Subject: Underwater inspection ROV for our control experiments

Hello,

Our robotics group studies how a tethered underwater vehicle keeps working after a fault. We need a battery-powered inspection ROV that we can build ourselves, 30 a year, for our own tanks and partner laboratories. It will inspect reservoir walls between experiments.

It must hold or change its position and attitude about all six axes, even with any one thruster dead, and run ahead at 0.8 m/s in still water. It works to 100 m in fresh and sea water, with its dry electronics sealed to IP68, and runs for an hour at a mean draw of 200 W. Our chargers serve packs of 21.6 V. The outside should slide past mooring lines and netting.

It carries our imaging sonar, which looks ahead (125 mm wide, 100 deep, 62 high, 0.9 kg), a camera that tilts 25 degrees up and down, and instruments of up to 1 kg that change from one experiment to the next. Our 100 m tether is 7 mm thick and has two pairs of wires. The vehicle must stand a pull of 500 N on it.

Ready to dive, it may weigh 22 kg at most, and without its tether it must fit a case of 1,050 x 600 x 250 mm inside. Two people lift it, or a hoist does. Each lifting point must take 180 N.

A stop button at the surface must cut the thrusters without relying on software, and so must a cut tether. The vehicle must then come up by itself. We want to charge it without opening a sealed housing, and to change a propeller with hand tools.

We are a prototype workshop with two technicians on assembly. We can't make steel moulds or dies for this number.

Kind regards,
The underwater robotics group

---

## What the brief asks of the structure

At 100 m sea water presses with 1,025 x 9.81 x 100 = 1.0 MPa, and I size for that. The other loads are 500 N on the tether, 180 N on each lifting point, and the thrust. For the speed I take a frontal area of 0.51 x 0.18 m and a drag coefficient of 1. At 0.8 m/s that gives 0.5 x 1,000 x 0.092 x 0.64 = 29 N, and I add 10 N for the tether.

## Eight thrusters, so that one may fail

Six thrusters can control six axes, but the first failure loses one. I use four level ones, set at 40 degrees to the hull's length, and four upright ones. Any three level thrusters still give surge, sway and yaw, and any three upright ones give heave, roll and pitch, because all are reversible.

I count on 35 N from each. The propeller takes 0.3 N m at 3,000 rpm, or 0.3 x 314 = 94 W. For the ring between hub and blade tip, momentum theory allows (2 x 1,000 x 0.00337 x 94²)^(1/3) = 39 N. Ahead, the four level thrusters then give 4 x 35 x cos 40° = 107 N against the 39 N needed. The two aft ones run in reverse for this and will give somewhat less. With one thruster dead, a pair still gives up to 54 N.

The motor is a bought 200 W outrunner without a gearbox. It runs flooded, so there is no shaft seal to leak. The shaft turns in two acetal bushes lubricated by water. Forward thrust presses on a ring of 51 mm², about 0.7 MPa at 1.1 m/s. That is hard work for acetal, so its life has to be tested. The propeller runs with 0.9 mm round its tips.

Fingers could reach the upright propellers about 60 mm below the deck, so the liner above each ends in a grille with 10 mm openings, sintered in one piece with it. About 3,800 mm² stay free there, against 3,370 mm² between hub and blade tip. It will still take some thrust, which is to be measured.

## A closed, flooded fairing

An open frame is lighter and easier to reach, but lines catch on it. I enclose everything in a smooth skin and let it flood, so the skin carries no depth pressure.

Laid-up glass fibre would need moulds and much handwork. Instead the nose, sides and stern are sintered in PA12 with 3 mm walls, in ten sections that fit the machine. Three pegs locate each bonded joint, one in a round socket and two in slots. The sides' outer screws stand in slots with 1.5 mm of play either way, because nylon changes length against the frame. The deck is a shallow 3 mm ASA sheet, vacuum-formed over a simple raised tool.

Handles and deck fittings stand up to 19 mm above it, and bare they would catch a line. Sloping fairings of sintered nylon are therefore bonded to the deck: four round each handle, almost as high as its bar, and a ring round the fittings, as high as the tallest. Between the fairings 52 mm of each bar stay free for a sling, and inside the ring 15 mm either side of the service connector's cap for fingertips.

## A plate, posts and sheet frames

A welded aluminium frame would warp and need drilling afterwards. I use a routed 10 mm HDPE plate, which weighs almost nothing in water. Two aluminium angles stop it sagging between the handles. Eight acetal posts carry flat 5052 frames 92 mm above it, with a removable bridge between them.

The level thrusters stand on solid nylon brackets. The upright ones have pillars held at both ends, by girder and bridge. At least 1.5 mm stays free between thruster and fairing. I estimate that a level thruster moves about 0.5 mm at full thrust, mostly because the plate gives. That is to be measured.

The handles are 8 mm bar in 316 stainless. With 180 N at mid-span and the ends free to turn, 180 x 132 / 4 = 5.9 N m gives 118 MPa, under the yield of about 205 MPa.

A straight pull on the tether bypasses the shell. A flanged socket lies in a two-part nylon anchor, screwed to the stern frame by four M4 screws at 125 N each. The flange presses on about 170 mm², so 500 N makes 2.9 MPa.

## Two dry housings

One long tube would save two caps, but work on the battery would expose the electronics, and a venting cell would share their air. I use a 110 mm tube for the electronics and a 90 mm tube for the battery, both in anodised 6061. Acrylic would let us see inside, but it would hold in the heat of the motor drivers, which now passes through gap pads to the tube.

Inside its O-rings the electronics tube is at least 4 mm thick, so the hoop stress is 1.0 x 55 / 4 = 14 MPa. Its 7 mm cap is worse off. A solid disc would see 1.24 x (44/7)² = 49 MPa, and the edge of the central hole about twice that, still well below yield. Two radial O-rings and one face O-ring seal each end.

## Power and the stop circuit

The pack holds 21.6 x 10.4 = 225 Wh, so 200 W for an hour leaves 11 %. Lamps, sonar and computers take about 55 W of this. At full thrust a driver draws about 9 A, or 194 W for 94 W at the shaft. At 0.8 m/s each level thruster gives 13 N for about 21 W at the shaft, so about 43 W from the pack. Held without a break, that speed takes 4 x 43 + 55 = 227 W, and the pack lasts just under an hour. The controller caps the total at 40 A, enough for four thrusters at full thrust, but not for eight. At that rate the pack lasts 16 minutes.

A stop command sent over the data link would depend on software. Instead the tether's second pair carries a small current through the button and a 47 ohm resistor. A comparator keeps the motor supply on only between 32 and 86 ohm, so an open, cut or shorted pair stops the thrusters.

## Floating level

Twelve blocks of rigid closed-cell foam fill free room above the plate. Six 316 ballast plates of 0.23 kg hang below it on bolts that can move 12 mm fore or aft. An instrument takes the place of plates on the same bolts, so the vehicle needs little or no reserve of lift for it.

I estimate 10 mm between the centres of mass and buoyancy, a righting moment of 19.5 x 9.81 x 0.01 = 1.9 N m. This is a deliberate trade: the upright thrusters have 4 x 35 x 0.155 = 22 N m in roll, less what their grilles take, and can hold any attitude. The price is a soft return to level once they stop.

## Camera, leads and service

The camera tilts inside a sealed pod behind a dome, so no moving shaft crosses a seal. A 0.16 N m servo through 22 and 28 teeth gives 0.2 N m, far more than a 10 g camera needs.

Every wet lead but the tether runs inside the shell and ends in a keyed plug at a housing.

Thrusters are built, and the housings and the camera head sealed, on the bench. Then come the plate with its posts and level thrusters, foam, frames, sides, upright thrusters, nose with camera head, ballast, housings, stern, bridge and deck. Four deck screws, eight snap catches and eight bridge screws open the middle for service. The pack is charged through a 68 x 78 mm port in the stern.

A propeller is held by two screws reached from astern. The upright ones come out through the belly and the bow ones through their tunnels. The aft tunnels flatten to less than the propeller's 76 mm, so there it must be tipped on edge, or the whole thruster taken out once the stern is off.

## Check against the brief

- **Six axes with one thruster dead:** met by the layout; the control is to be tested.
- **0.8 m/s:** 107 N, less what the grilles named below will take, against 39 N on paper; to be tested.
- **100 m, IP68:** the stresses worked out stay well below yield; each housing is to be pressure-tested. The camera's pod and acrylic dome have no sum yet, and need one before that test.
- **Fresh and sea water:** each housing cap carries a zinc anode. Sea water lifts the vehicle by 19.5 x 0.025 = 0.5 kg more than fresh, or two to three ballast plates. How many plates each water needs, with and without an instrument, has still to be worked out. All six weigh only about 1.2 kg under water, so a dense instrument in fresh water may call for more foam.
- **One hour at 200 W, 21.6 V:** met with a new pack, 225 Wh; an aged pack may fall short, and must be replaced once it holds less than 200 Wh.
- **Mass:** met, 19.5 kg estimated against 22 kg.
- **Case:** met, 874 x 514 x 192 mm; with the tether's bend restrictor it is 920 mm long.
- **Sonar:** it fits and looks ahead; whether the opening in the nose clips the sides of its view is to be tested; if it does, the opening must be widened. **Tilt:** met, with 30 degrees each way.
- **1 kg instrument:** the mount is there, but no connector is set aside for it, so it needs its own battery and recorder. Whether your instruments have these is still to be asked; if not, a cap needs another connector. Hung on one side it heels the vehicle, so it should span both pairs of bolts. Trim is to be tested.
- **Lifting, 180 N:** met at each handle. The drained vehicle weighs an estimated 191 N, more than one handle is reckoned for, so it must hang from both. Only 8.5 mm is free between bar and deck, too little for fingers, so a set of webbing slings, not in the model yet, must come with each vehicle: two short ones for two people, and one with two legs for the hoist. Someone will still hook on just one handle, before the water has run out, and that need is missed: four times the drained weight alone, 764 N, would put 500 MPa on the bar. Before release each handle, with its frame, the posts below and all their screws down into the plate, must be made to hold the whole wet vehicle with a hoist's usual margin. The wet weight, a thicker bar and a straight way down to the plate have still to be worked out; at the bow the sonar leaves no room for a post right under the bar's feet. The model doesn't have these stronger parts yet.
- **Tether, 500 N:** met at the anchor for a pull straight aft. A slanted pull can press the plug against the skin; this and the whole frame need a pull test. Before that, the slanted load on skin, anchor and frame must be calculated, and the port stiffened if the skin can't bear it.
- **Stop and rise:** the circuit is planned for it, and is to be built and tested with the pair open, shorted and cut under water; the rise depends on trimming in the tank, which must leave lift to spare with tether and instrument attached.
- **Lines and netting:** met only in part. The skin is smooth, and fairings lead lines over the handles and the deck fittings, though a loose end can still slip under a bar where the sling goes. The strobe lamp has no fairing: it stands 6 mm above the deck and may still hold a thin line. The upright ducts have grilles at the deck. Their belly ends, and both ends of the level tunnels, are open: they can draw in a loose rope end, and fingers can reach the propellers there. Before release each of these twelve mouths needs a screwed-on grille too, at some cost in thrust. How the grilles sit on the curved skin, how they come off for a propeller and how much thrust they leave have still to be worked out, and the model doesn't have them yet. Lines can also enter the charging port, the flank openings, the ballast openings in the belly and the 36 mm slot along the keel, which need bars or covers.
- **Charging:** met. **Propeller change:** met for six; the two aft level ones are to be tried.
- **30 a year without steel moulds or dies:** met, as none of our own parts needs one made, and the deck needs only a simple forming tool. Whether two technicians can assemble that many isn't shown; the hours per vehicle must be added up.

design.py (build123d, millimetres) builds the pieces and their assembly, and ends with product, the parts list, where each made piece names the folder of its shop programs. Part 1 of 4:

FILE: design.py
"""Eight-thruster inspection ROV: a flooded fairing round a chassis plate, two pressure tubes and a camera head.

x is to port, y aft and z up; the middle of the four deck ducts lies at x = y = 0.
"""
import math
from bisect import bisect
from functools import cache
from itertools import accumulate

from build123d import *


CUT = Mode.SUBTRACT
QUARTERS = [(1, -1), (-1, -1), (1, 1), (-1, 1)]  # port bow, starboard bow, port quarter, starboard quarter

# ---------------------------------------------------------------- Hull and deck
TOP, WALL, HULL_SECTIONS, SEAM_GAP = 167, 3, 40, 1
# Control net of the port bow quarter: rows from deck to keel, (x, distance from the middle, z) from stem to waist. Belly
HULL_FORE = [
    [(0, 370, TOP), (45, 369, TOP), (76, 362, TOP), (96, 350, TOP), (113, 334, TOP), (125, 319, TOP), (141, 294, TOP), (163, 248, TOP), (178, 205, TOP), (184, 155, TOP), (184, 70, TOP)],
    [(0, 381, TOP), (45, 381, TOP), (78, 378, TOP), (105, 371, TOP), (128, 355, TOP), (145, 338, TOP), (163, 310, TOP), (185, 258, TOP), (197, 208, TOP), (201, 155, TOP), (201, 70, TOP)],
    [(0, 391, TOP), (48, 391, TOP), (72, 390, 166), (122, 416, 141), (170, 443, 117), (188, 421, 124), (209, 355, 145), (236, 280, 148), (220, 215, 154), (215, 160, 156), (215, 70, 156)],
    [(0, 390, 157), (48, 390, 157), (72, 388, 156), (122, 415, 135), (173, 446, 111), (195, 426, 113), (229, 355, 124), (259, 283, 126), (224, 222, 139), (211, 160, 148), (212, 70, 148)],
    [(0, 380, 102), (48, 380, 102), (78, 372, 102), (122, 399, 102), (174, 446, 102), (197, 426, 102), (231, 355, 100), (261, 283, 100), (218, 225, 100), (205, 160, 100), (205, 70, 100)],
    [(0, 389, 48), (48, 389, 49), (78, 386, 53), (122, 409, 68), (173, 444, 90), (195, 424, 88), (226, 355, 72), (251, 283, 74), (214, 222, 66), (208, 160, 56), (208, 70, 54)],
    [(0, 390, 38), (48, 390, 39), (78, 387, 43), (122, 409, 58), (168, 438, 80), (188, 418, 74), (208, 352, 50), (226, 280, 48), (202, 215, 38), (200, 160, 28), (202, 70, 24)],
    [(0, 345, 18), (45, 345, 18), (75, 342, 20), (105, 342, 28), (133, 345, 36), (152, 335, 37), (168, 300, 31), (180, 245, 22), (178, 200, 14), (176, 155, 9), (178, 70, 7)],
    [(0, 280, 0), (36, 280, 0), (58, 278, 0), (80, 272, 0), (98, 264, 0), (111, 252, 0), (124, 235, 0), (136, 205, 0), (143, 175, 0), (146, 140, 0), (146, 70, 0)],
    [(0, 240, 0), (28, 240, 0), (45, 238, 0), (60, 234, 0), (74, 228, 0), (85, 219, 0), (95, 205, 0), (104, 185, 0), (110, 162, 0), (113, 132, 0), (113, 70, 0)]]
# The stern quarter is the same net with higher haunches: (row, column): shift. Stern face
HAUNCH = {(1, 7): (10, 10, 0), (2, 6): (10, 0, 8), (2, 7): (28, 12, 8), (2, 8): (0, 0, 3), (3, 6): (6, 0, 10), (3, 7): (16, 14, 16), (4, 7): (4, 16, 18),
          (5, 6): (-4, 0, 0), (5, 7): (-26, 14, 12), (5, 8): (-12, 0, 6), (6, 6): (-8, 0, 0), (6, 7): (-32, 8, 4), (6, 8): (-20, 0, 4), (6, 9): (-6, 0, 2), (7, 0): (0, 6, -4), (7, 1): (0, 6, -4), (7, 7): (-22, 0, 0), (7, 8): (-20, 0, 0), (7, 9): (-8, 0, 0)}
SEAM = [(129, 308), (190, 337), (262, 348)]  # arc between the nose or stern and a side shell
DECK_EDGE = [(0, 378), (40, 377), (88, 352), (130, 312), (156, 262), (174, 215), (179, 184), (203, 168), (223, 136), (223, 98), (205, 68), (191, 48), (191, 20)]
FLANK_Y, BOND_W, BOND_LINE = 164.5, 8, 0.1  # nose, sides and stern are larger than the printer's room: bonded sections, filled and painted over
PEG, PEG_BOSS, PEG_PLAY = (4, 5), (10, 14), 0.3  # diameter and length; three pegs locate each bonded joint
PEG_SLIDE = 0.004  # the middle peg's socket is round; the others are drawn out toward it, by this share of their distance either way
SIDE_PEGS, END_PEGS = [(40, 6), (203, 110), (204, 152)], {-1: [(-320, 18), (-376, 41), (-371, 163)], 1: [(320, 15), (366, 30), (379, 130)]}  # (x, z) and (y, z)
SHELL_PLAY = 1.5  # a side's outer screws stand in slots, which take up 0.3 % of its length either way
DECK_SHEET, DECK_LAP = 3, 11
DECK_RIM = [(0, 0.8), (4.5, 4), (10, 6.7), (15.5, 8)]  # its top: (inset, rise)
DECK_RIM_UNDER = [(-1.5, -4), (5.9, 1.4), (11, 3.9), (16, 5)]
DECK_UNDER = TOP + DECK_RIM_UNDER[-1][1]
# Snap catches under the deck's rim hook under keepers round the hatchway: (x, y, outward heading) in the port quarter
CATCHES, CATCH_ARM, CATCH_PAD, CATCH_PLAY = [(37, 356, 74), (158, 205, 15)], (1.8, 18, 20), (18, 2), 0.5  # the arm: thick, wide, long
BARB, BARB_SLOPE, BARB_LEAD, KEEPER = 2, 30, 7, (9, 22)  # each goes on with 12 N and lets go at 25 to 45 N
RECESS_EDGE = [(0, -316), (50, -314), (104, -296), (106, -262), (72, -190), (44, -132), (30, -112), (0, -112)]
RECESS_RIM = [(0, 0), (4, 0.8), (11, 3.7), (15, 4.5)]  # (inset, fall)
DUCT_X, DUCT_Y, DUCT_MOUTH, BULGE_R = 155, 117, 86, 61
TUNNEL_ANGLE, TUNNEL_AT = 40, (108, 404)
THRUST_Z, NOZZLE_AT, DUCT_GAP = 102, 66, 1.5  # height of every thruster's pad; a level nozzle's face, along its tunnel; the least room between a thruster and the fairing
# Tunnel sections: (along, outward, up, half width, half height)
CHEEK = [(-50, 19, -3, 55, 28), (0, 16, -3, 53, 29), (35, 7, -1, 45, 35), (NOZZLE_AT - DUCT_GAP, 0, 0, 40.5, 40)]
FLANK_MOUTH = {-1: [(120, 0, 0, 40.5, 40), (170, -1, 2, 41, 40), (230, -5, 8, 47, 41), (290, -9, 10, 50, 42)],
               1: [(120, 0, 0, 40.5, 40), (160, -2, 9, 44, 34), (200, -5, 18, 49, 28), (290, -8, 21, 52, 26)]}
HAUNCH_LIP = 0.8  # radius round the haunch's mouth, where tunnel and skin would run out to a feather edge
FLANK_PORT, FLANK_SLOT, FLANK_X = (-116, 75, 86, 36), (60, 90, 64, 15), 197  # y, z, length, height; cut outside this x
FLANK_VENTS, FLANK_VENT = [(60, 54), (60, 148)], 8  # (y, z): a drain below the slot and an air vent above it
SCOOP = ((242.5, -62, 112), 40, 110, 6)  # shallow hollow behind the bow tunnel: axis, radius, length, and how much it runs out
FLOOD_SLOTS, FLOOD_SLOT, KEEL_SLOT = [(60, y) for y in (-10, 50, 70, 90, 110, 130)], (46, 5), 36
STERN_PORT, STERN_PORT_Z, STERN_SLOT, STERN_SLOT_PITCH = (68, 78, 20), 79, (22, 6), (104, 16)  # the port leaves 19 or more for fingers all round the charging connector's cap
SONAR_OVAL, SONAR_OVAL_Z = (142, 56), 77
SHOULDER_SCREW = {-1: (190, -256), 1: (186, 240)}
BROW_SCREW, BROW_SEAT, SHOULDER_SEAT = (79, 367), 14.5, 6  # seats: above the frame
BELLY_SCREWS, BELLY_SEAT = [(120, 200), (128, 48)], 35
DECK_SCREW, HANDLE_Y, HANDLE_SPAN, HANDLE_ROD, HANDLE_TOP, HANDLE_BEND = (64, 136), 260, 132, 8, 183, 12
HANDLE_SLOT, HANDLE_TAP, HANDLE_PILOT = (154, 13), 10, 13
STERN_HANDLE_TOP = HANDLE_TOP + RECESS_RIM[-1][1]  # as clear of the deck as the bow's is of its recess
HANDLE_BASE, HANDLE_BASE_PITCH = (152, 11, 27), 52  # it fills the slot round the bow handle
HANDLE_FAIRING, HANDLE_FAIRING_AT = (48, 20, 16), (50, 7)  # wide, long, high; from the handle's middle, so that 52 stay free for a sling
FITTING_FAIRING, FITTING_FAIRING_Y = [(52, -48), (56, -17), (42, 15), (31, 38), (20, 52)], -183  # its toe, about its middle
FITTING_FAIRING_CREST = (0.73, 0.7, 18.5)  # outside and inside, as shares of the toe; height
FITTINGS, FITTING_Y, FITTING_WINDOW = [(-19, -10), (19, -10), (0, 20)], -188, 14
PLINTH_R, PLINTH_T, PLINTH_TOP, PLINTH_SCREWS, FITTING_THREAD = 38, 4, 167, 82, 11
PLINTH_WAY, PLINTH_SLOT = 19.5, 4  # a fitting's plug and nut pass the middle, and its lead a slot
BEACON_D, BEACON_SCREWS, STROBE_D, STROBE_Y = 62, 40, 24, 145
TETHER_D, TETHER_Z, TETHER_PORT, SOCKET_Y = 7, 152, 20, 342  # SOCKET_Y: the face of the socket's flange that takes the pull
SOCKET_D, SOCKET_FLANGE, SOCKET_BACK, SOCKET_SHANK, SOCKET_THREAD = 12, (22, 14, 6), 24, 31, 16  # the flange: across, over its flats, thick
ANCHOR_Y, ANCHOR, ANCHOR_SCREWS, ANCHOR_ROWS, ANCHOR_SEAT = 334, (34, 76, 19.5), 23, (304, 326, 362), 17  # the last row lies beyond the frame

# ---------------------------------------------------------------- Chassis
CHASSIS_Z, CHASSIS_T, FRAME_Z, SHEET = 38, 10, 140, 3.04
FLOOR, FRAME_TOP, BRIDGE_TOP = CHASSIS_Z + CHASSIS_T, FRAME_Z + SHEET, FRAME_Z + 2 * SHEET
POST_X, POST_Y, POST_W, POST_T = 85, 329, 40, 12
POST_FACE, POST_END, POST_PILOT = (-12, 7), (0, 13), 21  # lower face hole: across, above the foot; holes in the foot
BOW_HANDLE_POST, AFT_HANDLE_POST = (92, -252), (78, HANDLE_Y)  # they take the vehicle's weight to the frames, beside the handles' feet
CHASSIS_EDGE = [(0, -345), (100, -345), (124, -325), (156, -282), (170, -240), (170, -170), (108, -170), (108, -68), (184, -68), (184, 68), (108, 68), (108, 170), (160, 170), (160, 245), (156, 282), (124, 325),
                (100, 345), (72, 345), (72, 362), (42, 362), (42, 134), (0, 134)]
TUBE_WELL = [(0, -246), (61, -246), (61, 114), (0, 114)]
# A frame at each end, cut back over the screws of the level thrusters, and a bridge on them that lifts out through the hatchway. The prongs clear the lamps by 2
FRAME_EDGE = {-1: [(0, -290), (50, -290), (50, -316), (66, -316), (66, -337), (72, -345), (72, -373), (86, -373), (86, -337), (104, -337), (104, -284), (118, -269), (196, -264), (198, -248), (100, -238), (76, -218), (50, -218), (50, -242), (0, -242)],
              1: [(0, 242), (50, 242), (50, 218), (76, 218), (100, 232), (194, 231), (193, 248), (118, 269), (104, 284), (104, 337), (86, 337), (86, 373), (72, 373), (72, 337), (66, 334), (0, 334)]}
BRIDGE_EDGE, BRIDGE_SCREW = [(0, -238), (74, -238), (74, -135), (100, -127), (100, -107), (74, -99), (74, 99), (100, 107), (100, 127), (74, 135), (74, 238), (52, 238), (52, 164), (0, 164)], (63, 228)
BRIDGE_WINDOWS = [(-182, 62, 80), (-76, 104, 104), (77, 104, 106)]  # y, width, length
CLINCH = {3: (4.2, 6.3, 1.5), 4: (5.4, 7.9, 2)}  # self-clinching nuts: hole, body, height
PILOT_4, PILOT_3, CLEAR_5, CLEAR_4, CLEAR_3 = 3.3, 2.3, 5.5, 4.5, 3.4  # for tapping screws 4.2 and 2.9; for M5, M4 and M3
MOUNT, MOUNT_FOOT, MOUNT_ROWS, MOUNT_BOLTS, BRACKET_HEAD, PAD_SEAT = (22, 32), (56, 7), (5, 17), 44, 16, 6  # a thruster's column: deep, wide; its foot: wide, thick; its bolts, from the pad and apart
PILLAR_WINDOW, PILLAR_SCREW, PILLAR_INSERT = (17, 22), 14, (5, 8)  # for the lead and its plug: diameter, above the pad; the bridge's screw, from the pad; an M4 insert: hole, length
WASHER_4 = (9, 4.3, 0.8)  # ISO 7089 M4
GIRDER, GIRDER_X, GIRDER_BEND, GIRDER_HOLES = (18, 480, 22), 90, 3.5, [(12.5, y) for y in (-230, -180, -30, 30, 180, 230)]  # an angle under each side keeps the plate from sagging between the handles
BALLAST, BALLAST_HOLES, BALLAST_AT, BALLAST_LAYERS, TRIM_STEP = (38, 80, 9.53), 50, (69, -86), 3, 12  # a stack can be set a step fore or aft
FOAM, FOAM_X, FOAM_SCREWS, FOAM_SEAT = (110, 132, 123), 133, [(-20, 0), (25, 0)], 35
FOAM_FOOT, FOAM_REBATE = (80, 50, 24), (14, 9)  # a side block stands on a foot, so that its lift lies high; its rebate, wide and deep, clears the hatchway's rim
QUARTER_FOAM, QUARTER_FOAM_AT, QUARTER_FOAM_SCREWS = (82, 54, 96), (134, 198), [(0, 14), (0, -14)]
BATTERY_FOAM, BATTERY_FOAM_AT, BATTERY_FOAM_SCREWS = (32, 74, 86), (64, 199), [(0, 20), (0, -20)]
STERN_FOAM, STERN_FOAM_AT, STERN_FOAM_SCREWS = (78, 40, 24), (61, 300), [(22, 0), (-22, 0)]  # on the stern frame, over the battery
FOAM_CORNER, FOAM_BORES = 10, (6, 14)
DECK_FOAM_EDGE, DECK_FOAM_T, DECK_FOAM_SCREW, DECK_FOAM_SEAT = [(35, 36), (8, 36), (8, 126), (50, 148), (50, 246), (136, 246), (152, 172), (104, 172), (104, 70), (76, 70)], 25, (64, 90), 14.5  # the aft half
DECK_FOAM_REBATES, DECK_FOAM_REBATE = [((0, 46), (104, 250)), ((124, 250), (146, 166))], 5  # their walls in the aft half, and their depth; they clear the deck's recess and the pads of its catches

# ---------------------------------------------------------------- Thruster, along z from the nozzle's face; the pad looks along +x
NOZZLE_L, NOZZLE_R, THROAT_R, PROP_R = 52, 46, 39, 38.1
PAD_X, PAD_Z, PAD_HOLES = 49, -30, 19
ARM_R, ARM_T, HUB_R, HUB_L, ARM_SCREW_Z, ARM_SCREW_SEAT = 42, 6.4, 19, 12, -7.5, 44
LEAD_D, LEAD_Z, CONE_L, CONE_SCREWS, CONE_SEAT = 6, -6, 24, 25, 3
CONE_DRAIN, CONE_DRAIN_ANGLE = (4, 3), 60  # a slot across the cone's foot, wide and high, lets water past the collar and its bush; it slants, so that a level cone drains too
STATOR_D, STATOR_BORE, STATOR_Z, MAGNET_BORE, ROTOR_D = 28, 10, (-31, -13), 28.8, 35
TUBE_BORE, TUBE_SPIGOT, SHAFT_D, SHAFT_SEAT, END_PLAY = 7, 12, 5, 4, 0.15
BUSH_FLANGE, BUSH_PRESS, SEAT_PRESS, RUNNING_PLAY = 14, 0.07, 0.025, 0.15  # pressing a bush in takes up half of the play
CLIP = (3.2, 7, 0.6)  # DIN 6799 3.2: groove, outside, thickness
SPINNER = (-40, -54)  # the propeller's rounded end, from and to
ROTOR_Z, PROP_END, ROTOR_HOLES = (-39, -35, -32 - END_PLAY), -42, 19
BLADES, PROP_PITCH, BLADE_Z = 3, 74, -25  # about 35 N for 0.3 N m at 3000 rpm
BLADE = [(13, 19, 2.6), (26, 31, 2), (39, 30, 1.4)]  # (radius, chord, thickness)
COLLAR_SEAT, COLLAR_TOP, LINER_R = 50, 55, 41.6  # the lower duct liner in its collar
LINER_EARS, LINER_EAR = (60, -60), (4, 8, 12)  # the upper one's, round from the pad: thick, wide, long
GRILLE = (10, 2.4, 5)  # at the upper one's top: openings, bars, depth

# ---------------------------------------------------------------- Pressure housings
CAP_T, RIM_T, SPIGOT_L, CAP_SCREWS, CAP_TAP, CAP_PILOT = 7, 10, 18, 6, 6.2, 7.5
PENETRATOR_HEAD, BULKHEAD_THREAD, BULKHEAD_HOLE = 18, {10: 14, 16: 17}, {10: 10.2, 16: 16.5}  # lengths and holes, for M10 x 1.5 and M16 x 1.5
CONNECTOR, COUPLING = {10: (16, 12, 15, 34), 16: (22, 20, 24, 44)}, (5, 14)  # by thread: flats, the sleeve's thread, the plug's diameter and its end; the sleeve's thread, from and to
ELBOW, ELBOW_OUTLET, ELBOW_TURN = (20, 22), (14, 26), 55  # the battery's angled plug: diameter, and from the bulkhead to its outlet; the outlet's diameter and length; its rise to port
LOOP_R, LOOP_DIP = 34, 7  # its lead turns to port, that much downward, and goes round one loop: 190 long, so that the plug has 20 of free travel
SEAL_CORD, SEAL_GROOVES, SEAL_GROOVE, FACE_CORD, FACE_GROOVE = 2.5, (17.5, 22.6), (3.4, 2), 2, (2.7, 1.5)  # grooves: width, depth
HOUSING = {"electronics": dict(d=110, length=220, y=-190, z=72), "battery": dict(d=90, length=184, y=138, z=86)}
TUBE_WALL, SEAL_LAND, RIM_PROUD, LIP_BORE, LIP_T = 4.5, 22, 2, 72, 5
LOCK_AT, LOCK_GROOVE, LOCK_SCREW, LOCK_ANGLES = 4, 3.2, 6, (90, 210, 330)  # M3 set screws through each end of a tube stand in a groove of the flange: 180 N each at 1 bar in the battery's
MOUTH = (0.5, 6)  # a tube's ends are bored wider, so that the O-rings pass these holes uncut
ANODE, ANODE_SEAT, WAVE_WASHER = (22, 8, 8), (26, 12, 0.5), (7, 3.2, 0.5)  # the seat is masked and stays bare; DIN 137 M3
BOND_ANGLE = 30  # a fourth set screw, put in dry, joins the tube to the masked floor of the flange's groove
CAP_HOLES = {10: [(33 * math.sin(math.radians(a)), 33 * math.cos(math.radians(a))) for a in range(0, 360, 40)], 16: [(0, 0)]}
BATTERY_HOLES, CHARGING_GRIP = {10: [(0, -14)], 16: [(0, 14)]}, 16  # the charging connector's cap ends just inside the stern's skin
CLAMP_W, CLAMP_T, CLAMP_BOLT, CLAMP_GAP, STRAP_EAR = 23, 6, 15, 0.4, 9  # the bolts draw the gap shut
CLAMP_INSERT = (6, 10)  # an M5 insert: hole, length
PACK_D, PACK_L, PAD_T, PAD_SQUEEZE = 74, 141, 5, 1.5
PACK_HEAT_PAD, PACK_HEAT_PADS = (96, 30, 4), 4  # between pack and tube, squeezed 12 %: 4 W/K from the cells to the water, so 106 W at full ahead warm them by 26 K at most
TRAY_L, TRAY_W, TRAY_T, TRAY_TOP, TRAY_SIDE, TRAY_BEND = 176, 97.4, 1.9, 10, -11, 2  # a channel: its top, and the lower edge of its sides
TRAY_EAR, TRAY_SCREW, TRAY_NOTCH, TRAY_RELIEF = (15, 26), (34.5, 20), 8, 14  # an ear's width and top; the middle and the sides end short of the ears
HEAT_PAD = (144, 10, 2)  # between each side and the tube, squeezed 10 to 22 %: 0.5 K/W for both, so 40 W warm the tray by 20 K
PANEL_T, STANDOFF_D, STANDOFF_L, BOARD_T, BOARD_R, BOARD_HOLE = 3, 4.2, 8, 1.6, 2, 3.2
# Sockets in the plug panel: their bodies, and (x, z, turn) of each
MOTOR_SOCKET, MOTOR_SOCKETS = (13, 6), [(10, -27, 0), (-10, -27, 0), (26, -13, 90), (-26, -13, 90)]
SIGNAL_SOCKET, SIGNAL_SOCKETS, SOCKET_ENDS = (22, 7), [(0, 27, 0), (0, -13, 0)], (-7, 5)  # the ends: from the panel's front
# On the tray, from its rear edge: middle of the holes, size, hole pattern
COMPUTER, COMPUTER_SHIFT = ((0, -85.5), (56, 85), (49, 58)), 10  # Raspberry Pi form: holes 3.5 from one end, and 23.5 from that with the sockets, which look aft
CONTROL_BOARD = ((0, -144), (74, 48), (66, 40))
POWER_BOARD = ((0, -69), (70, 114), (62, 72))
MODEM, MODEM_AT, NETWORK_SWITCH, NETWORK_SWITCH_AT = (38, 38, 15), (-19, -148), (26, 26, 10), (24, -148)
DRIVER, DRIVER_LEADS = (32, 17, 7), 11  # on the tray's sides; the leads leave that far from a driver's middle
# Plugs, from the middle of their board along the tray's axes
DRIVER_PLUGS, PULSE_X = [(sx * 23, sy * y) for y in (49.5, 16.5) for sx, sy in QUARTERS], 30.5  # in the thrusters' order
POWER_PLUGS = {"battery": (0, 2.1), "loom": (0, -45.5), "panel": (-4, -53), "network": (10.5, -52.5), "stop": (-23, 38.3), "battery leak": (-15.5, 38.3), "leak": (15.5, 38.3), "strobe": (23, 38.3), "beacon": (31, 26.5)}
CONTROL_PLUGS = {"loom": (-17, -20), "computer": (-32, 8), "depth": (-32, -7), "service": (20, 20), "thermistor": (8, 20)}
BATTERY_INLET = (10.9, 3.8, -4.7)  # XT90: pitch and hole of its pins, and their place from its middle
LEAK_PROBE, LEAK_PROBE_Z, BATTERY_PROBE_Z = (16, 5, 4), -44, -30

# ---------------------------------------------------------------- Camera head
POD_AT, POD_D, POD_BORE, POD_L, POD_FLOOR, POD_LEAD = (0, -381, 136), 46, 39, 66, 10, -10.5  # the vent plug stands opposite the lead
POD_FLANGE, POD_FLATS, DOME_SCREW = (66, 5.5), 53, (24, 16)
DOME_R, DOME_T, DOME_FLANGE, DOME_CORD, DOME_GROOVE = 22, 3.5, (50, 3), 2, (20.5, 23.2, 1.5)
LAMP_X, LAMP_Z, LAMP_HEAD, LAMP_STEM, LAMP_GLASS, LAMP_SCREWS = 62, 143, (35, 8.5), (16, 20), 25, 30.4
BEZEL_BACK, BEZEL_T, BEZEL_LOBE, BEZEL_SCREWS = -375, 12, 17.5, [(39, 133), (39, 152)]
BEZEL_SEAT, BEZEL_COUNTERBORE, BEZEL_FOOT, HEAD_GAP = 8.5, 6.2, (33.5, 44), 0.5  # it stands on two feet, from x to x; pod and lamps hang clear of the nose
BEZEL_CHAMFER = 0.3  # round its face and its three windows
PIVOT_Y, MODULE, WHEEL_TEETH, PINION_TEETH, GEAR_X = 3, 0.8, 28, 22, (9.7, 12.7)
SERVO_Y, SERVO = PIVOT_Y + MODULE * (WHEEL_TEETH + PINION_TEETH) / 2, (20, 20, 8.6)
BACKLASH, SPLINE_D, CAMERA_SCREWS = 0.2, 4, (6, -6)
SONAR, SONAR_FRONT, SONAR_SCREWS = (125, 100, 62), -362, (80, -325, -280)  # behind its face
SONAR_OUTLET = (14, 96, 106)  # on its back, looking down: width, and from z to z


# ================================================================ Features
def rod(start, end, d):
    start, end = Vector(start), Vector(end)
    return Solid.make_cylinder(d / 2, (end - start).length, Plane(start, z_dir=end - start))


def block(x, y, z):
    """A box between two values along each axis."""
    low = [min(v) for v in (x, y, z)]
    return Solid.make_box(*(abs(b - a) for a, b in (x, y, z)), Plane(low))


def turned(profile):
    """A closed (r, z) profile revolved about z."""
    return Solid.revolve(Face(Wire.make_polygon([(r, 0, z) for r, z in profile])), 360, Axis.Z)


def hexagon(flats, z0, z1):
    corners = [Vector(flats / math.sqrt(3), 0, z0).rotate(Axis.Z, a) for a in range(0, 360, 60)]
    return Solid.extrude(Face(Wire.make_polygon(corners)), (0, 0, z1 - z0))


def mirrored(half):
    """A closed outline from its port half."""
    return [*half, *((-x, y) for x, y in half[::-1] if x)]


def at(origin, z_dir=(0, 0, 1), x_dir=None):
    return Plane(origin=origin, x_dir=x_dir, z_dir=z_dir).location


def circle_of(radius, count, start=0):
    return [(radius * math.cos(a := math.radians(start + 360 * k / count)), radius * math.sin(a)) for k in range(count)]


def four(x, y):
    return [(sx * x, sy * y) for sx, sy in QUARTERS]


def pattern(centre, size, holes):
    return [(centre[0] + x, centre[1] + y) for x, y in four(holes[0] / 2, holes[1] / 2)]


# ================================================================ Hull and deck
def knots(count):
    return [0] * 3 + list(range(count - 2)) + [count - 3] * 3


def blend(points, t):
    """The point at t on the cubic B-spline of these control points."""
    u, k = knots(len(points)), min(int(t), len(points) - 4) + 3
    d = list(points[k - 3:k + 1])
    for r in (1, 2, 3):
        for j in range(3, r - 1, -1):
            d[j] = d[j - 1] + (d[j] - d[j - 1]) * ((t - u[j + k - 3]) / (u[j + 1 + k - r] - u[j + k - 3]))
    return d[3]


def ring(half):
    """A closed curve from the control points of its port half."""
    return Wire([Edge.make_bspline([Vector(s * p.X, p.Y, p.Z) for p in half], knots(len(half)), 3) for s in (1, -1)])


@cache
def hull(depth=0):
    """The hull's body, that far under the skin."""
    net = [[Vector(x, -y, z) for x, y, z in row] + [Vector(p) + Vector(HAUNCH.get((i, j), (0, 0, 0))) for j, p in reversed(list(enumerate(row)))] for i, row in enumerate(HULL_FORE)]
    spans, columns, rows = len(net) - 3, list(zip(*net)), []
    row = lambda t: [blend(c, min(max(t, 0), spans)) for c in columns]
    fine = [row(spans * k / 140) for k in range(141)]
    run = [0, *accumulate(math.hypot(*((q - p).length for p, q in zip(a, b))) for a, b in zip(fine, fine[1:]))]
    for k in range(HULL_SECTIONS + 1):
        i = min(bisect(run, far := run[-1] * k / HULL_SECTIONS), 140) - 1
        t = spans * (i + (far - run[i]) / (run[i + 1] - run[i])) / 140
        here, above, below = row(t), row(t - 0.3), row(t + 0.3)
        along = [Vector(1, 0, 0), *(b - a for a, b in zip(here, here[2:])), Vector(-1, 0, 0)]
        inward = [a.cross(q - p).normalized() for a, p, q in zip(along, above, below)]
        if k in (0, HULL_SECTIONS):
            inward = [Vector(0, 0, 1 if k else -1)] * len(here)
        rows.append(ring([p + n * depth for p, n in zip(here, inward)]))
    return Solid.make_loft(rows)


def inset_ring(edge, inset, z):
    """The level curve that far inside an edge, which is given by the control points of its port half from fore to aft."""
    half = [Vector(x, y, z) for x, y in edge]
    along = [Vector(1, 0, 0), *(b - a for a, b in zip(half, half[2:])), Vector(-1, 0, 0)]
    return ring([p + Vector(-a.Y, a.X, 0).normalized() * inset for p, a in zip(half, along)])


def deck_ring(inset, z):
    return inset_ring([(x, -y) for x, y in DECK_EDGE] + DECK_EDGE[::-1], inset, z)


def hatchway():
    """The opening in the hull that the deck covers."""
    return Solid.extrude(Face(deck_ring(DECK_LAP, TOP - 9)), (0, 0, 20))


def tunnel_plane(sx, sy, along, outward=0, up=0):
    """Square to a slanted tunnel: z runs from the cheek to the flank, x outward."""
    sin, cos = math.sin(math.radians(TUNNEL_ANGLE)), math.cos(math.radians(TUNNEL_ANGLE))
    way, out = Vector(sx * sin, -sy * cos, 0), Vector(sx * cos, sy * sin, 0)
    return Plane(Vector(sx * TUNNEL_AT[0], sy * TUNNEL_AT[1], THRUST_Z + up) + way * along + out * outward, out, way)


def tunnel(sx, sy, sections, wall=0, past=(0, 0)):
    shifts = [past[0], *[0] * (len(sections) - 2), past[1]]
    return Solid.make_loft([Wire(Edge.make_ellipse(w + wall, h + wall, tunnel_plane(sx, sy, s + more, out, up))) for (s, out, up, w, h), more in zip(sections, shifts)])


def end_zone(sy, gap):
    """All that lies beyond the seam round the nose (sy = -1) or the stern."""
    port = [(x, sy * (y + gap)) for x, y in SEAM]
    starboard = [(-x, y) for x, y in port]
    with BuildPart() as zone:
        with BuildSketch(Plane.XY.offset(-10)):
            with BuildLine():
                ThreePointArc(*port)
                ThreePointArc(*starboard)
                Line(port[0], starboard[0])
                Polyline(port[-1], (300, port[-1][1]), (300, sy * 460), (-300, sy * 460), (-300, port[-1][1]), starboard[-1])
            make_face()
        extrude(amount=TOP + 20, dir=(0, 0, 1))
    return zone.part


def post_places():
    """Four at the ends, which also carry nose and stern, and one beside each foot of a handle."""
    ends = [at((sx * POST_X, sy * POST_Y, FLOOR), x_dir=(sx, 0, 0)) for sx, sy in QUARTERS]
    return ends + [at((sx * x, y, FLOOR), x_dir=(sx, 0, 0) if y < 0 else (0, -1, 0)) for x, y in (BOW_HANDLE_POST, AFT_HANDLE_POST) for sx in (1, -1)]


def face_screws(sy):
    """Where the four screws through the nose or the stern meet the posts."""
    return [Vector(sx * (POST_X + k * POST_FACE[0]), sy * (POST_Y + POST_T / 2), z) for sx in (1, -1) for k, z in ((1, FLOOR + POST_FACE[1]), (-1, FRAME_Z - POST_FACE[1]))]


def slot(x, y, z, d, play):
    """An upright hole between two heights, drawn out fore and aft by the play."""
    with BuildPart() as hole:
        with BuildSketch(Plane((x, y, z[0]))):
            if play:
                SlotCenterToCenter(2 * play, d, rotation=90)
            else:
                Circle(d / 2)
        extrude(amount=z[1] - z[0])
    return hole.part


def top_well(x, y, seat, play=0):
    """Boss and counterbore of an M4 screw that goes down into a frame."""
    return rod((x, y, FRAME_TOP), (x, y, TOP + 5), 13 + 2 * play), [slot(x, y, (seat, TOP + 6), 9, play), slot(x, y, (FRAME_TOP - 0.1, TOP), CLEAR_4, play)]


def side_joint(sy):
    """Where the pegs of a shoulder (sy = -1) or a haunch enter the flank, and their way."""
    return [(Vector(x, sy * FLANK_Y, z), Vector(0, -sy, 0)) for x, z in SIDE_PEGS]


def end_joint(sy, way):
    return [(Vector(0, y, z), Vector(way, 0, 0)) for y, z in END_PEGS[sy]]


def peg_bosses(joint):
    d, length = PEG_BOSS
    return [rod(p - way * length / 2, p + way * length / 2, d) for p, way in joint]


def catch_place(k, sx, sy):
    """On the deck's underside, over a keeper's face; x looks outward."""
    x, y, heading = CATCHES[k]
    return at((sx * x, sy * y, DECK_UNDER), x_dir=(sx * math.cos(math.radians(heading)), sy * math.sin(math.radians(heading)), 0))


def on_barb(x):
    """The point of the sloping face on which a catch and its keeper meet, that far outside the keeper's face."""
    return x, -CATCH_ARM[2] - x * math.tan(math.radians(BARB_SLOPE))


def keeper():
    """It hangs from the hatchway's edge, and its upper corner leads the barb in."""
    (deep, wide), top, (toe, low) = KEEPER, TOP - 1 - DECK_UNDER, on_barb(BARB + CATCH_PLAY)
    with BuildPart() as part:
        with BuildSketch(Plane.XZ):
            Polygon(on_barb(0), (toe, low), (deep / 2, low), (deep, top - WALL), (deep, top), (toe, top), (0, top - 2 * toe), align=None)
        extrude(amount=wide / 2, both=True)
    return part.part


def end_shell(sy, pads):
    """Nose or stern: two cheek tunnels, four screws into the posts and two into the frame."""
    out = Vector(0, sy, 0)
    wells = [top_well(sx * BROW_SCREW[0], sy * BROW_SCREW[1], FRAME_TOP + BROW_SEAT) for sx in (1, -1)]
    with BuildPart() as room:
        add(hull(WALL))
        add(block((-300, 300), (sy * 300, sy * 460), (-10, 190)), mode=Mode.INTERSECT)
        for pad in [*(tunnel(sx, sy, CHEEK, WALL) for sx in (1, -1)), *(rod(p, p + out * 95, 13) for p in face_screws(sy)), *(boss for boss, _ in wells), *peg_bosses(end_joint(sy, 1)), *pads]:
            add(pad, mode=CUT)
    with BuildPart() as shell:
        add(hull())
        add(end_zone(sy, SEAM_GAP), mode=Mode.INTERSECT)
        add(room.part, mode=CUT)
        add(hatchway(), mode=CUT)
        for sx in (1, -1):
            add(tunnel(sx, sy, CHEEK, past=(-1, 0.3)), mode=CUT)
            add(catch_place(0, sx, sy) * keeper())
        for p in face_screws(sy):
            add([rod(p + out * 5, p + out * 100, 8.5), rod(p - out, p + out * 6, CLEAR_4)], mode=CUT)
        for _, bores in wells:
            add(bores, mode=CUT)
    return shell.part


def pod_flange_outline(more=0):
    with BuildSketch() as outline:
        Circle(POD_FLANGE[0] / 2 + more)
        Rectangle(2 * POD_FLANGE[0], POD_FLATS + 2 * more, mode=Mode.INTERSECT)
    return outline.sketch


def bezel_outline(more=0):
    """Seen from ahead, about the dome's centre."""
    rise = LAMP_Z - POD_AT[2]
    with BuildSketch() as outline:
        add(pod_flange_outline(more))
        with Locations((0, rise)):
            SlotCenterToCenter(2 * LAMP_X, 2 * (BEZEL_LOBE + more))
        fillet(outline.vertices().filter_by(lambda v: abs(v.X) < LAMP_X / 1.5 and abs(abs(v.Y - rise) - BEZEL_LOBE - more) < 0.01), 8 - more)
    return outline.sketch


def lamp_and_screw_spots():
    return [(sx * LAMP_X, LAMP_Z - POD_AT[2]) for sx in (1, -1)], [(sx * x, z - POD_AT[2]) for sx in (1, -1) for x, z in BEZEL_SCREWS]


BEZEL_PLANE = Plane((0, BEZEL_BACK, POD_AT[2]), (1, 0, 0), (0, -1, 0))


@cache
def nose():
    oval = lambda y, more: Wire(Edge.make_ellipse(SONAR_OVAL[0] / 2 + more, SONAR_OVAL[1] / 2 + more * 0.6, Plane((0, y, SONAR_OVAL_Z), (1, 0, 0), (0, -1, 0))))
    funnel = lambda wall, past: Solid.make_loft([oval(-400 - past, wall + 3), oval(SONAR_FRONT - 2 + past, wall - 5)])
    saddle = [block((-87, 87), (BEZEL_BACK + 10, -410), (LAMP_Z - 21, TOP + 8)), Solid.extrude((BEZEL_PLANE.offset(-10) * pod_flange_outline(4)).face(), (0, -45, 0))]
    lamps, screws = lamp_and_screw_spots()
    with BuildPart() as part:
        add(end_shell(-1, [funnel(5, 0), *saddle]))
        add(funnel(0, 0.5), mode=CUT)
        with BuildSketch(BEZEL_PLANE):
            add(bezel_outline(HEAD_GAP))
        extrude(amount=25, mode=CUT)
        with BuildSketch(BEZEL_PLANE):
            Circle(POD_D / 2 + HEAD_GAP)
            with Locations(lamps):
                Circle(LAMP_STEM[0] / 2 + 1)
            with Locations(screws):
                Circle(2)
        extrude(amount=-25, mode=CUT)
        for sx in (1, -1):  # room for the prongs of the bow frame
            add(block((sx * 69, sx * 89), (-373.5, -350), (FRAME_Z - 3.5, FRAME_TOP)), mode=CUT)
    return part.part


@cache
def stern():
    with BuildPart() as part:
        add(end_shell(1, [rod((0, 380, TETHER_Z), (0, 400, TETHER_Z), TETHER_PORT + 2 * WALL)]))
        add(rod((0, 370, TETHER_Z), (0, 400, TETHER_Z), TETHER_PORT), mode=CUT)
        with BuildSketch(Plane.XZ.offset(-370)):
            with Locations((0, STERN_PORT_Z)):
                RectangleRounded(*STERN_PORT)
            with Locations((0, HOUSING["battery"]["z"])):
                with GridLocations(*STERN_SLOT_PITCH, 2, 4):
                    SlotOverall(*STERN_SLOT)
        extrude(amount=-30, mode=CUT)
    return part.part


def scoop(wall=0):
    (x, y, z), radius, length, run_out = SCOOP
    deepest, ends = x + radius + wall, [(x + radius + wall - run_out, y + sy * length / 2) for sy in (-1, 1)]
    with BuildPart() as hollow:
        with BuildSketch(Plane.XY.offset(z)):
            with BuildLine():
                ThreePointArc(ends[0], (deepest, y), ends[1])
                Polyline(ends[1], (x, ends[1][1]), (x, ends[0][1]), ends[0])
            make_face()
        revolve(axis=Axis((x, y, z), (0, 1, 0)))
    return hollow.part


@cache
def side():
    """The port side from seam to seam, with two tunnel mouths, two duct collars and the bosses for its screws."""
    duct = lambda sy, z: (DUCT_X, sy * DUCT_Y, z)
    wells = [top_well(*spot, FRAME_TOP + SHOULDER_SEAT, SHELL_PLAY) for spot in SHOULDER_SCREW.values()]
    belly = [(x, sy * y, SHELL_PLAY * (y > FLANK_Y)) for x, y in BELLY_SCREWS for sy in (1, -1)]
    with BuildPart() as room:
        add(hull(WALL))
        add(block((-5, 300), (-360, 360), (-10, 190)), mode=Mode.INTERSECT)
        for sy in (1, -1):
            add(block((-9, 310), (sy * (FLANK_Y - WALL), sy * (FLANK_Y + WALL)), (-15, 195)) - hull(BOND_W), mode=CUT)
            add(tunnel(1, sy, FLANK_MOUTH[sy], WALL), mode=CUT)
            add(rod(duct(sy, -5), duct(sy, COLLAR_TOP), 2 * LINER_R + 6), mode=CUT)
            add(peg_bosses(side_joint(sy)), mode=CUT)
        add([*(boss for boss, _ in wells), *(slot(x, y, (-5, CHASSIS_Z), 16, play) for x, y, play in belly), scoop(WALL)], mode=CUT)
    with BuildPart() as shell:
        add(hull())
        add(block((SEAM_GAP / 2, 300), (-355, 355), (-10, 190)), mode=Mode.INTERSECT)
        for sy in (1, -1):
            add(end_zone(sy, 0), mode=CUT)
            with BuildSketch(Plane(duct(sy, TOP - 0.5), (1, 0, 0), (0, -1, 0))):
                with BuildLine():
                    Polyline((BULGE_R - 14, -24), (0, -24), (0, 0), (BULGE_R, 0))
                    ThreePointArc((BULGE_R, 0), (BULGE_R - 3, -14), (BULGE_R - 14, -24))
                make_face()
            revolve(axis=Axis(duct(sy, 0), (0, 0, 1)))
        add(room.part, mode=CUT)
        add(hatchway(), mode=CUT)
        for sy in (1, -1):
            add(catch_place(1, 1, sy) * keeper())
            add(tunnel(1, sy, FLANK_MOUTH[sy], past=(-0.3, 1)), mode=CUT)
            add([rod(duct(sy, -10), duct(sy, COLLAR_TOP), 2 * THROAT_R), rod(duct(sy, COLLAR_SEAT), duct(sy, COLLAR_TOP + 2), 2 * LINER_R + 0.6)], mode=CUT)
        add([bore for _, bores in wells for bore in bores], mode=CUT)
        add([bore for x, y, play in belly for bore in (slot(x, y, (-10, BELLY_SEAT), 10, play), slot(x, y, (0, CHASSIS_Z + 1), CLEAR_4, play))], mode=CUT)
        with BuildSketch(Plane.XY.offset(-1)):
            with Locations(FLOOD_SLOTS):
                SlotOverall(*FLOOD_SLOT)
            with Locations(BALLAST_AT):  # the ballast comes out from below
                RectangleRounded(BALLAST[0] + 6, BALLAST[1] + 2 * TRIM_STEP + 6, 8)
        extrude(amount=WALL + 2, mode=CUT)
        with BuildSketch(Plane.YZ.offset(FLANK_X)):
            with Locations(FLANK_PORT[:2]):
                Ellipse(FLANK_PORT[2] / 2, FLANK_PORT[3] / 2)
            with Locations(FLANK_SLOT[:2]):
                SlotOverall(*FLANK_SLOT[2:])
            with Locations(FLANK_VENTS):
                Circle(FLANK_VENT / 2)
        extrude(amount=20, mode=CUT)
        add(scoop(), mode=CUT)
    return shell.part


def section_of(shell, sx, y, pegs=(), sockets=(), gap=BOND_LINE):
    """What lies between two values of y, on the port (sx = 1) or the starboard hand."""
    d, length = PEG
    with BuildPart() as part:
        add(shell)
        add(block((gap / 2, 320), y, (-20, 200)), mode=Mode.INTERSECT)
        for p, way in pegs:
            add(at(p, way) * turned([(0, -1), (d / 2, -1), (d / 2, length - 0.6), (d / 2 - 0.6, length), (0, length)]))
        for first, middle, last in sockets:
            datum, way = middle
            add(rod(datum - way, datum + way * (length + 0.5), d + PEG_PLAY), mode=CUT)
            for p, _ in (first, last):
                with BuildSketch(Plane(p - way, datum - p, way)):
                    SlotCenterToCenter(round(2 * PEG_SLIDE * (datum - p).length, 1), d + PEG_PLAY)
                extrude(amount=length + 1.5, dir=way, mode=CUT)
        if sx < 0:
            mirror(about=Plane.YZ, mode=Mode.REPLACE)
    return part.part


def shoulder(sx):
    return section_of(side(), sx, (-360, -FLANK_Y - BOND_LINE), pegs=side_joint(-1))


def flank(sx):
    return section_of(side(), sx, (-FLANK_Y, FLANK_Y), sockets=[side_joint(-1), side_joint(1)], gap=KEEL_SLOT)


def haunch(sx):
    with BuildPart() as part:
        add(section_of(side(), sx, (FLANK_Y + BOND_LINE, 360), pegs=side_joint(1)))
        outside = tunnel_plane(sx, 1, *FLANK_MOUTH[1][-1][:3]).origin
        fillet(part.edges().filter_by(lambda edge: edge.is_closed).sort_by_distance(outside)[0], HAUNCH_LIP)
    return part.part


def make_port_nose():
    return section_of(nose(), 1, (-460, -300), pegs=end_joint(-1, -1))


def make_starboard_nose():
    return section_of(nose(), -1, (-460, -300), sockets=[end_joint(-1, 1)])


def make_port_stern():
    return section_of(stern(), 1, (300, 460), pegs=end_joint(1, -1))


def make_starboard_stern():
    return section_of(stern(), -1, (300, 460), sockets=[end_joint(1, 1)])


def make_port_shoulder():
    return shoulder(1)


def make_starboard_shoulder():
    return shoulder(-1)


def make_port_flank():
    return flank(1)


def make_starboard_flank():
    return flank(-1)


def make_port_haunch():
    return haunch(1)


def make_starboard_haunch():
    return haunch(-1)


def deck_former(rim, lift=0):
    """What lies under one face of the deck."""
    with BuildPart() as former:
        add(Solid.make_loft([deck_ring(inset, TOP + rise) for inset, rise in rim], ruled=True))
        add(Solid.make_loft([inset_ring(RECESS_EDGE, -5, DECK_UNDER + lift + 1), *(inset_ring(RECESS_EDGE, inset, DECK_UNDER - fall + lift) for inset, fall in RECESS_RIM[1:])], ruled=True), mode=CUT)
    return former.part


DECK_HOLES = {DUCT_MOUTH: four(DUCT_X, DUCT_Y), BEACON_D + 4: [(0, 0)], STROBE_D + 4: [(0, STROBE_Y)], CLEAR_4: four(*DECK_SCREW)}


def fitting_window():
    with BuildSketch() as window:
        Polygon(*((x, FITTING_Y + y) for x, y in FITTINGS), align=None)
        offset(amount=FITTING_WINDOW)
    return window.sketch


def handle_slots():
    with BuildSketch() as slots:
        with Locations((0, HANDLE_Y), (0, -HANDLE_Y)):
            SlotOverall(*HANDLE_SLOT)
    return slots.sketch


def make_deck():
    with BuildPart() as deck:
        add(deck_former([(0, 0), *DECK_RIM], DECK_SHEET))
        add(deck_former(DECK_RIM_UNDER), mode=CUT)
        with BuildSketch(Plane.XY.offset(TOP - 5)):
            add([fitting_window(), handle_slots()])
            for d, spots in DECK_HOLES.items():
                with Locations(spots):
                    Circle(d / 2)
        extrude(amount=20, mode=CUT)
    return deck.part


def make_deck_catch():
    """Bonded under the deck by its pad. The barb's face slopes, so that the deck peels off by hand once its screws are out."""
    (thick, wide, long), (pad, pad_t) = CATCH_ARM, CATCH_PAD
    front, back, tip = -CATCH_PLAY, -CATCH_PLAY - thick, -long - BARB_LEAD
    with BuildPart() as catch:
        with BuildSketch(Plane.XZ) as section:
            Polygon((front, 0), (-pad, 0), (-pad, -pad_t), (back, -pad_t), (back, tip), (back + 1, tip), on_barb(BARB), on_barb(front), align=None)
            fillet(section.vertices().sort_by_distance((back, -pad_t, 0))[0], thick)
        extrude(amount=wide / 2, both=True)
    return catch.part


def handle_base_screws():
    return [(k * HANDLE_BASE_PITCH, -HANDLE_Y) for k in (-1, 0, 1)]


def make_handle_base():
    """It stands on the bow frame and steadies the handle's legs; two arches lighten it"""
    length, width, height = HANDLE_BASE
    with BuildPart() as base:
        with BuildSketch():
            SlotOverall(length, width)
        extrude(amount=height)
        chamfer(base.edges().group_by(Axis.Z)[-1], 0.5)
        with BuildSketch(Plane.XZ):
            with GridLocations(HANDLE_BASE_PITCH, 0, 2, 1):
                RectangleRounded(HANDLE_BASE_PITCH - width, 2 * (height - 5), 8)
        extrude(amount=width, both=True, mode=CUT)
        with BuildSketch():
            with GridLocations(HANDLE_BASE_PITCH, 0, 3, 1):
                Circle(CLEAR_4 / 2)
            with GridLocations(HANDLE_SPAN, 0, 2, 1):
                SlotCenterToCenter(1, HANDLE_ROD + 0.4)
        extrude(amount=height, mode=CUT)
    return base.part


def handle_bar(top):
    """Round bar, bent to a U and tapped M4 at both ends; its feet stand on z = 0. It lies low over the deck, and takes a sling or a hook."""
    half, rise = HANDLE_SPAN / 2, top - FRAME_TOP
    with BuildPart() as handle:
        with BuildLine(Plane.XZ) as path:
            FilletPolyline((-half, 0), (-half, rise), (half, rise), (half, 0), radius=HANDLE_BEND)
        with BuildSketch(Plane((-half, 0, 0))):
            Circle(HANDLE_ROD / 2)
        sweep(path=path.line)
        add([rod((x, 0, 0), (x, 0, depth), d) for x in (half, -half) for d, depth in ((4, HANDLE_TAP), (PILOT_4, HANDLE_PILOT))], mode=CUT)
    return handle.part


def make_handle():
    return handle_bar(HANDLE_TOP)


def make_stern_handle():
    return handle_bar(STERN_HANDLE_TOP)


def make_handle_fairing():
    """Bonded to the deck ahead or astern of a handle, to lead a line over the bar; its back stands at y = 0."""
    width, length, height = HANDLE_FAIRING
    with BuildPart() as fairing:
        with BuildSketch(Plane.YZ):
            Polygon((0, 0), (length, 0), (length, 1), (2, height), (0, height), align=None)
        extrude(amount=width / 2, both=True)
        with BuildSketch(Plane.XZ):
            Polygon(*mirrored([(width / 2, 0), (width / 2 - 10, height)]), align=None)
        extrude(amount=length + 1, dir=(0, 1, 0), mode=Mode.INTERSECT)
    return fairing.part


def make_fitting_fairing():
    """Bonded to the deck round the fittings, as high as the tallest; it leaves room for fingertips beside the service connector's cap."""
    crest, inside, height = FITTING_FAIRING_CREST
    outline = lambda share, z: Wire.make_polygon([(share * x, share * y, z) for x, y in mirrored(FITTING_FAIRING)])
    with BuildPart() as fairing:
        add(Solid.make_loft([outline(1, 0), outline(crest, height)], ruled=True))
        add(Solid.extrude(Face(outline(inside, -1)), (0, 0, height + 2)), mode=CUT)
    return fairing.part


# ================================================================ Chassis
def revolved(profile):
    """A turned piece from its (r, z) profile."""
    with BuildPart() as part:
        with BuildSketch(Plane.XZ):
            Polygon(*profile, align=None)
        revolve(axis=Axis.Z)
    return part.part


def plate(sketch, thickness):
    with BuildPart() as part:
        extrude(sketch, thickness, dir=(0, 0, 1))
    return part.part


def thruster_places():
    """Four level thrusters, then four upright ones; each pad looks inboard."""
    level = [Plane(p.origin, -p.x_dir, -p.z_dir).location for p in (tunnel_plane(sx, sy, NOZZLE_AT) for sx, sy in QUARTERS)]
    return level + [at((sx * DUCT_X, sy * DUCT_Y, THRUST_Z - PAD_Z), x_dir=(-sx, 0, 0)) for sx, sy in QUARTERS]


def bracket_places():
    pads = [Plane(place * Pos(PAD_X, 0, PAD_Z)) for place in thruster_places()]
    return [at(pad.origin, x_dir=pad.x_dir) for pad in pads]


def spot(place, x=0, y=0):
    point = (place * Pos(x, y, 0)).position
    return point.X, point.Y


def housing_length(h):
    return h["length"] + 2 * (CAP_T + RIM_T)


def clamp_places(h):
    """On the housing's axis, amid the rim and cap of each end; y looks outward."""
    middle = (CAP_T + RIM_T) / 2
    return [Pos(0, h["y"] + along, h["z"]) * Rot(0, 0, turn) for along, turn in ((middle, 180), (housing_length(h) - middle, 0))]


def clamp_bolts(h):
    return [spot(place, sx * (h["d"] / 2 + CLAMP_BOLT)) for place in clamp_places(h) for sx in (1, -1)]


def bracket_screws():
    """Through a level thruster's bracket and the chassis, into lock nuts."""
    return [spot(place, x, sy * MOUNT_BOLTS / 2) for place in bracket_places()[:4] for x in MOUNT_ROWS for sy in (1, -1)]


def pillar_screws():
    """Through an upright thruster's pillar and the chassis, into the girder's nuts."""
    return [spot(place, MOUNT_ROWS[0], sy * MOUNT_BOLTS / 2) for place in bracket_places()[4:] for sy in (1, -1)]


def girder_nuts():
    return [(x - GIRDER_X, y) for x, y in pillar_screws() if x > 0]


def pillar_heads():
    return [spot(place, PILLAR_SCREW) for place in bracket_places()[4:]]


def bridge_screws():
    """Down into the frames and the thrusters' pillars."""
    return four(*BRIDGE_SCREW) + pillar_heads()


def post_screws(end):
    """In the feet (end = 1) or the heads (-1) of the posts."""
    return [spot(place, end * x) for place in post_places() for x in POST_END]


def ballast_screws(shift=0):
    return [(sx * BALLAST_AT[0], BALLAST_AT[1] + shift + sy * BALLAST_HOLES / 2) for sx, sy in QUARTERS]


def foam_screws():
    blocks = [((FOAM_X, 0), FOAM_SCREWS), (BATTERY_FOAM_AT, BATTERY_FOAM_SCREWS), *(((QUARTER_FOAM_AT[0], sy * QUARTER_FOAM_AT[1]), QUARTER_FOAM_SCREWS) for sy in (1, -1))]
    return [(sx * (x + dx), y + dy) for (x, y), screws in blocks for sx in (1, -1) for dx, dy in screws]


def sonar_screws():
    return [(sx * SONAR_SCREWS[0] / 2, y) for sx in (1, -1) for y in SONAR_SCREWS[1:]]


def belly_screws():
    return [p for x, y in BELLY_SCREWS for p in four(x, y)]


def saddle_screws():
    return [p for h in HOUSING.values() for p in clamp_bolts(h)]


def girder_screws():
    return [(sx * (GIRDER_X + x), y) for sx in (1, -1) for x, y in GIRDER_HOLES]


def chassis_holes():
    return {PILOT_4: foam_screws() + belly_screws() + girder_screws(), CLEAR_4: bracket_screws() + pillar_screws() + post_screws(1) + sonar_screws() + saddle_screws(),
            CLEAR_5: [p for shift in (-TRIM_STEP, 0, TRIM_STEP) for p in ballast_screws(shift)]}


def chassis_outline():
    with BuildSketch() as outline:
        Polygon(*mirrored(CHASSIS_EDGE), align=None)
        Polygon(*mirrored(TUBE_WELL), align=None, mode=CUT)
        fillet(outline.vertices(), 6)
    return outline.sketch


def make_chassis():
    with BuildPart() as chassis:
        extrude(chassis_outline(), CHASSIS_T, dir=(0, 0, 1))
        for d, spots in chassis_holes().items():
            add([rod((*p, 0), (*p, CHASSIS_T), d) for p in spots], mode=CUT)
    return chassis.part

def shell_screws():
    """Through the top of the shell into the frames."""
    return four(*BROW_SCREW), [(sx * x, y) for x, y in SHOULDER_SCREW.values() for sx in (1, -1)]


def anchor_screws(rows=ANCHOR_ROWS[:-1]):
    return [(sx * ANCHOR_SCREWS / 2, y) for y in rows for sx in (1, -1)]


def handle_screws():
    return four(HANDLE_SPAN / 2, HANDLE_Y)


def unit_screws():
    """Up through the bridge into the deck pillars, the beacon and the strobe."""
    return four(*DECK_SCREW) + [(sx * BEACON_SCREWS / 2, 0) for sx in (1, -1)] + [(0, STROBE_Y)]


def plinth_screws():
    return [(sx * PLINTH_SCREWS / 2, FITTING_Y) for sx in (1, -1)]


def sheet_outline(edge, windows, screws):
    with BuildSketch() as outline:
        Polygon(*mirrored(edge), align=None)
        for y, width, length in windows:
            with Locations((0, y)):
                Rectangle(width, length, mode=CUT)
        fillet(outline.vertices(), 3)
        with Locations(screws):
            Circle(CLEAR_4 / 2, mode=CUT)
    return outline.sketch


def frame_outline(sy):
    """Of the bow frame (sy = -1) or the stern frame."""
    return sheet_outline(FRAME_EDGE[sy], [], [p for p in post_screws(-1) + handle_screws() if p[1] * sy > 0])


def stern_foam_screws():
    return [(sx * STERN_FOAM_AT[0] + x, STERN_FOAM_AT[1] + y) for sx in (1, -1) for x, y in STERN_FOAM_SCREWS]


def frame_nuts(sy):
    return [p for p in (*shell_screws()[0], *shell_screws()[1], *four(*BRIDGE_SCREW), *anchor_screws(), *handle_base_screws(), *stern_foam_screws()) if p[1] * sy > 0]


def bridge_outline():
    return sheet_outline(BRIDGE_EDGE, BRIDGE_WINDOWS, unit_screws() + plinth_screws() + bridge_screws())


def bridge_nuts():
    return four(*DECK_FOAM_SCREW)


def sheet_with_nuts(outline, nuts):
    with BuildPart() as sheet:
        extrude(outline, SHEET, dir=(0, 0, 1))
        add([rod((*p, 0), (*p, SHEET), CLINCH[4][0]) for p in nuts], mode=CUT)
    return sheet.part


def make_bow_frame():
    return sheet_with_nuts(frame_outline(-1), frame_nuts(-1))


def make_stern_frame():
    return sheet_with_nuts(frame_outline(1), frame_nuts(1))


def make_bridge():
    return sheet_with_nuts(bridge_outline(), bridge_nuts())


def make_post():
    height = FRAME_Z - FLOOR
    with BuildPart() as post:
        Box(POST_W, POST_T, height, align=(Align.CENTER, Align.CENTER, Align.MIN))
        for end, z in ((1, 0), (-1, height)):
            face_z = z + end * POST_FACE[1]
            add(rod((end * POST_FACE[0], -POST_T, face_z), (end * POST_FACE[0], POST_T, face_z), 4), mode=CUT)
            add([rod((end * x, 0, z), (end * x, 0, z + end * POST_PILOT), PILOT_4) for x in POST_END], mode=CUT)
    return post.part


def thruster_mount(top, rows):
    """About the middle of the thruster's pad: a solid column up to that height, on a foot with these rows of bolts."""
    (deep, wide), (across, thick), foot = MOUNT, MOUNT_FOOT, FLOOR - THRUST_Z
    with BuildPart() as mount:
        with BuildSketch(Plane.YZ) as face:
            Polygon(*mirrored([(across / 2, foot), (across / 2, foot + thick), (wide / 2, foot + thick), (wide / 2, top)]), align=None)
            fillet(face.vertices().filter_by(lambda v: v.Y > foot + 1), 1.5)
        extrude(amount=deep, dir=(1, 0, 0))
        add([rod((seat, y, z), (deep, y, z), d) for y, z in four(PAD_HOLES / 2, PAD_HOLES / 2) for d, seat in ((3.2, 0), (6.2, PAD_SEAT))], mode=CUT)
        add([rod((x, y, foot), (x, y, foot + thick), CLEAR_4) for x in rows for y in (MOUNT_BOLTS / 2, -MOUNT_BOLTS / 2)], mode=CUT)
    return mount.part


def make_thruster_bracket():
    return thruster_mount(BRACKET_HEAD, MOUNT_ROWS)


def make_thruster_pillar():
    """Held at both ends, by girder and bridge, so that an upright thruster prises neither."""
    top, (window, rise), (hole, depth) = FRAME_TOP - THRUST_Z, PILLAR_WINDOW, PILLAR_INSERT
    with BuildPart() as pillar:
        add(thruster_mount(top, MOUNT_ROWS[:1]))
        add([rod((0, 0, rise), (MOUNT[0], 0, rise), window), rod((PILLAR_SCREW, 0, top), (PILLAR_SCREW, 0, top - depth - 1), hole)], mode=CUT)
    return pillar.part


def make_girder():
    """From its heel, which lies against the chassis."""
    flange, length, web = GIRDER
    with BuildPart() as girder:
        with BuildSketch(Plane.XZ) as section:
            Polygon((0, 0), (0, -web), (SHEET, -web), (SHEET, -SHEET), (flange, -SHEET), (flange, 0), align=None)
            fillet(section.vertices().sort_by_distance((0, 0, 0))[0], GIRDER_BEND + SHEET)
            fillet(section.vertices().sort_by_distance((SHEET, -SHEET, 0))[0], GIRDER_BEND)
        extrude(amount=length / 2, both=True)
        add([rod((*p, 0), (*p, -SHEET), d) for d, spots in ((CLEAR_4, GIRDER_HOLES), (CLINCH[4][0], girder_nuts())) for p in spots], mode=CUT)
    return girder.part


def ballast_outline():
    with BuildSketch() as outline:
        RectangleRounded(*BALLAST[:2], 5)
    return outline.sketch


def make_ballast_plate():
    with BuildPart() as ballast:
        extrude(ballast_outline(), BALLAST[2])
        add([rod((0, y, 0), (0, y, BALLAST[2]), CLEAR_5) for y in (BALLAST_HOLES / 2, -BALLAST_HOLES / 2)], mode=CUT)
    return ballast.part
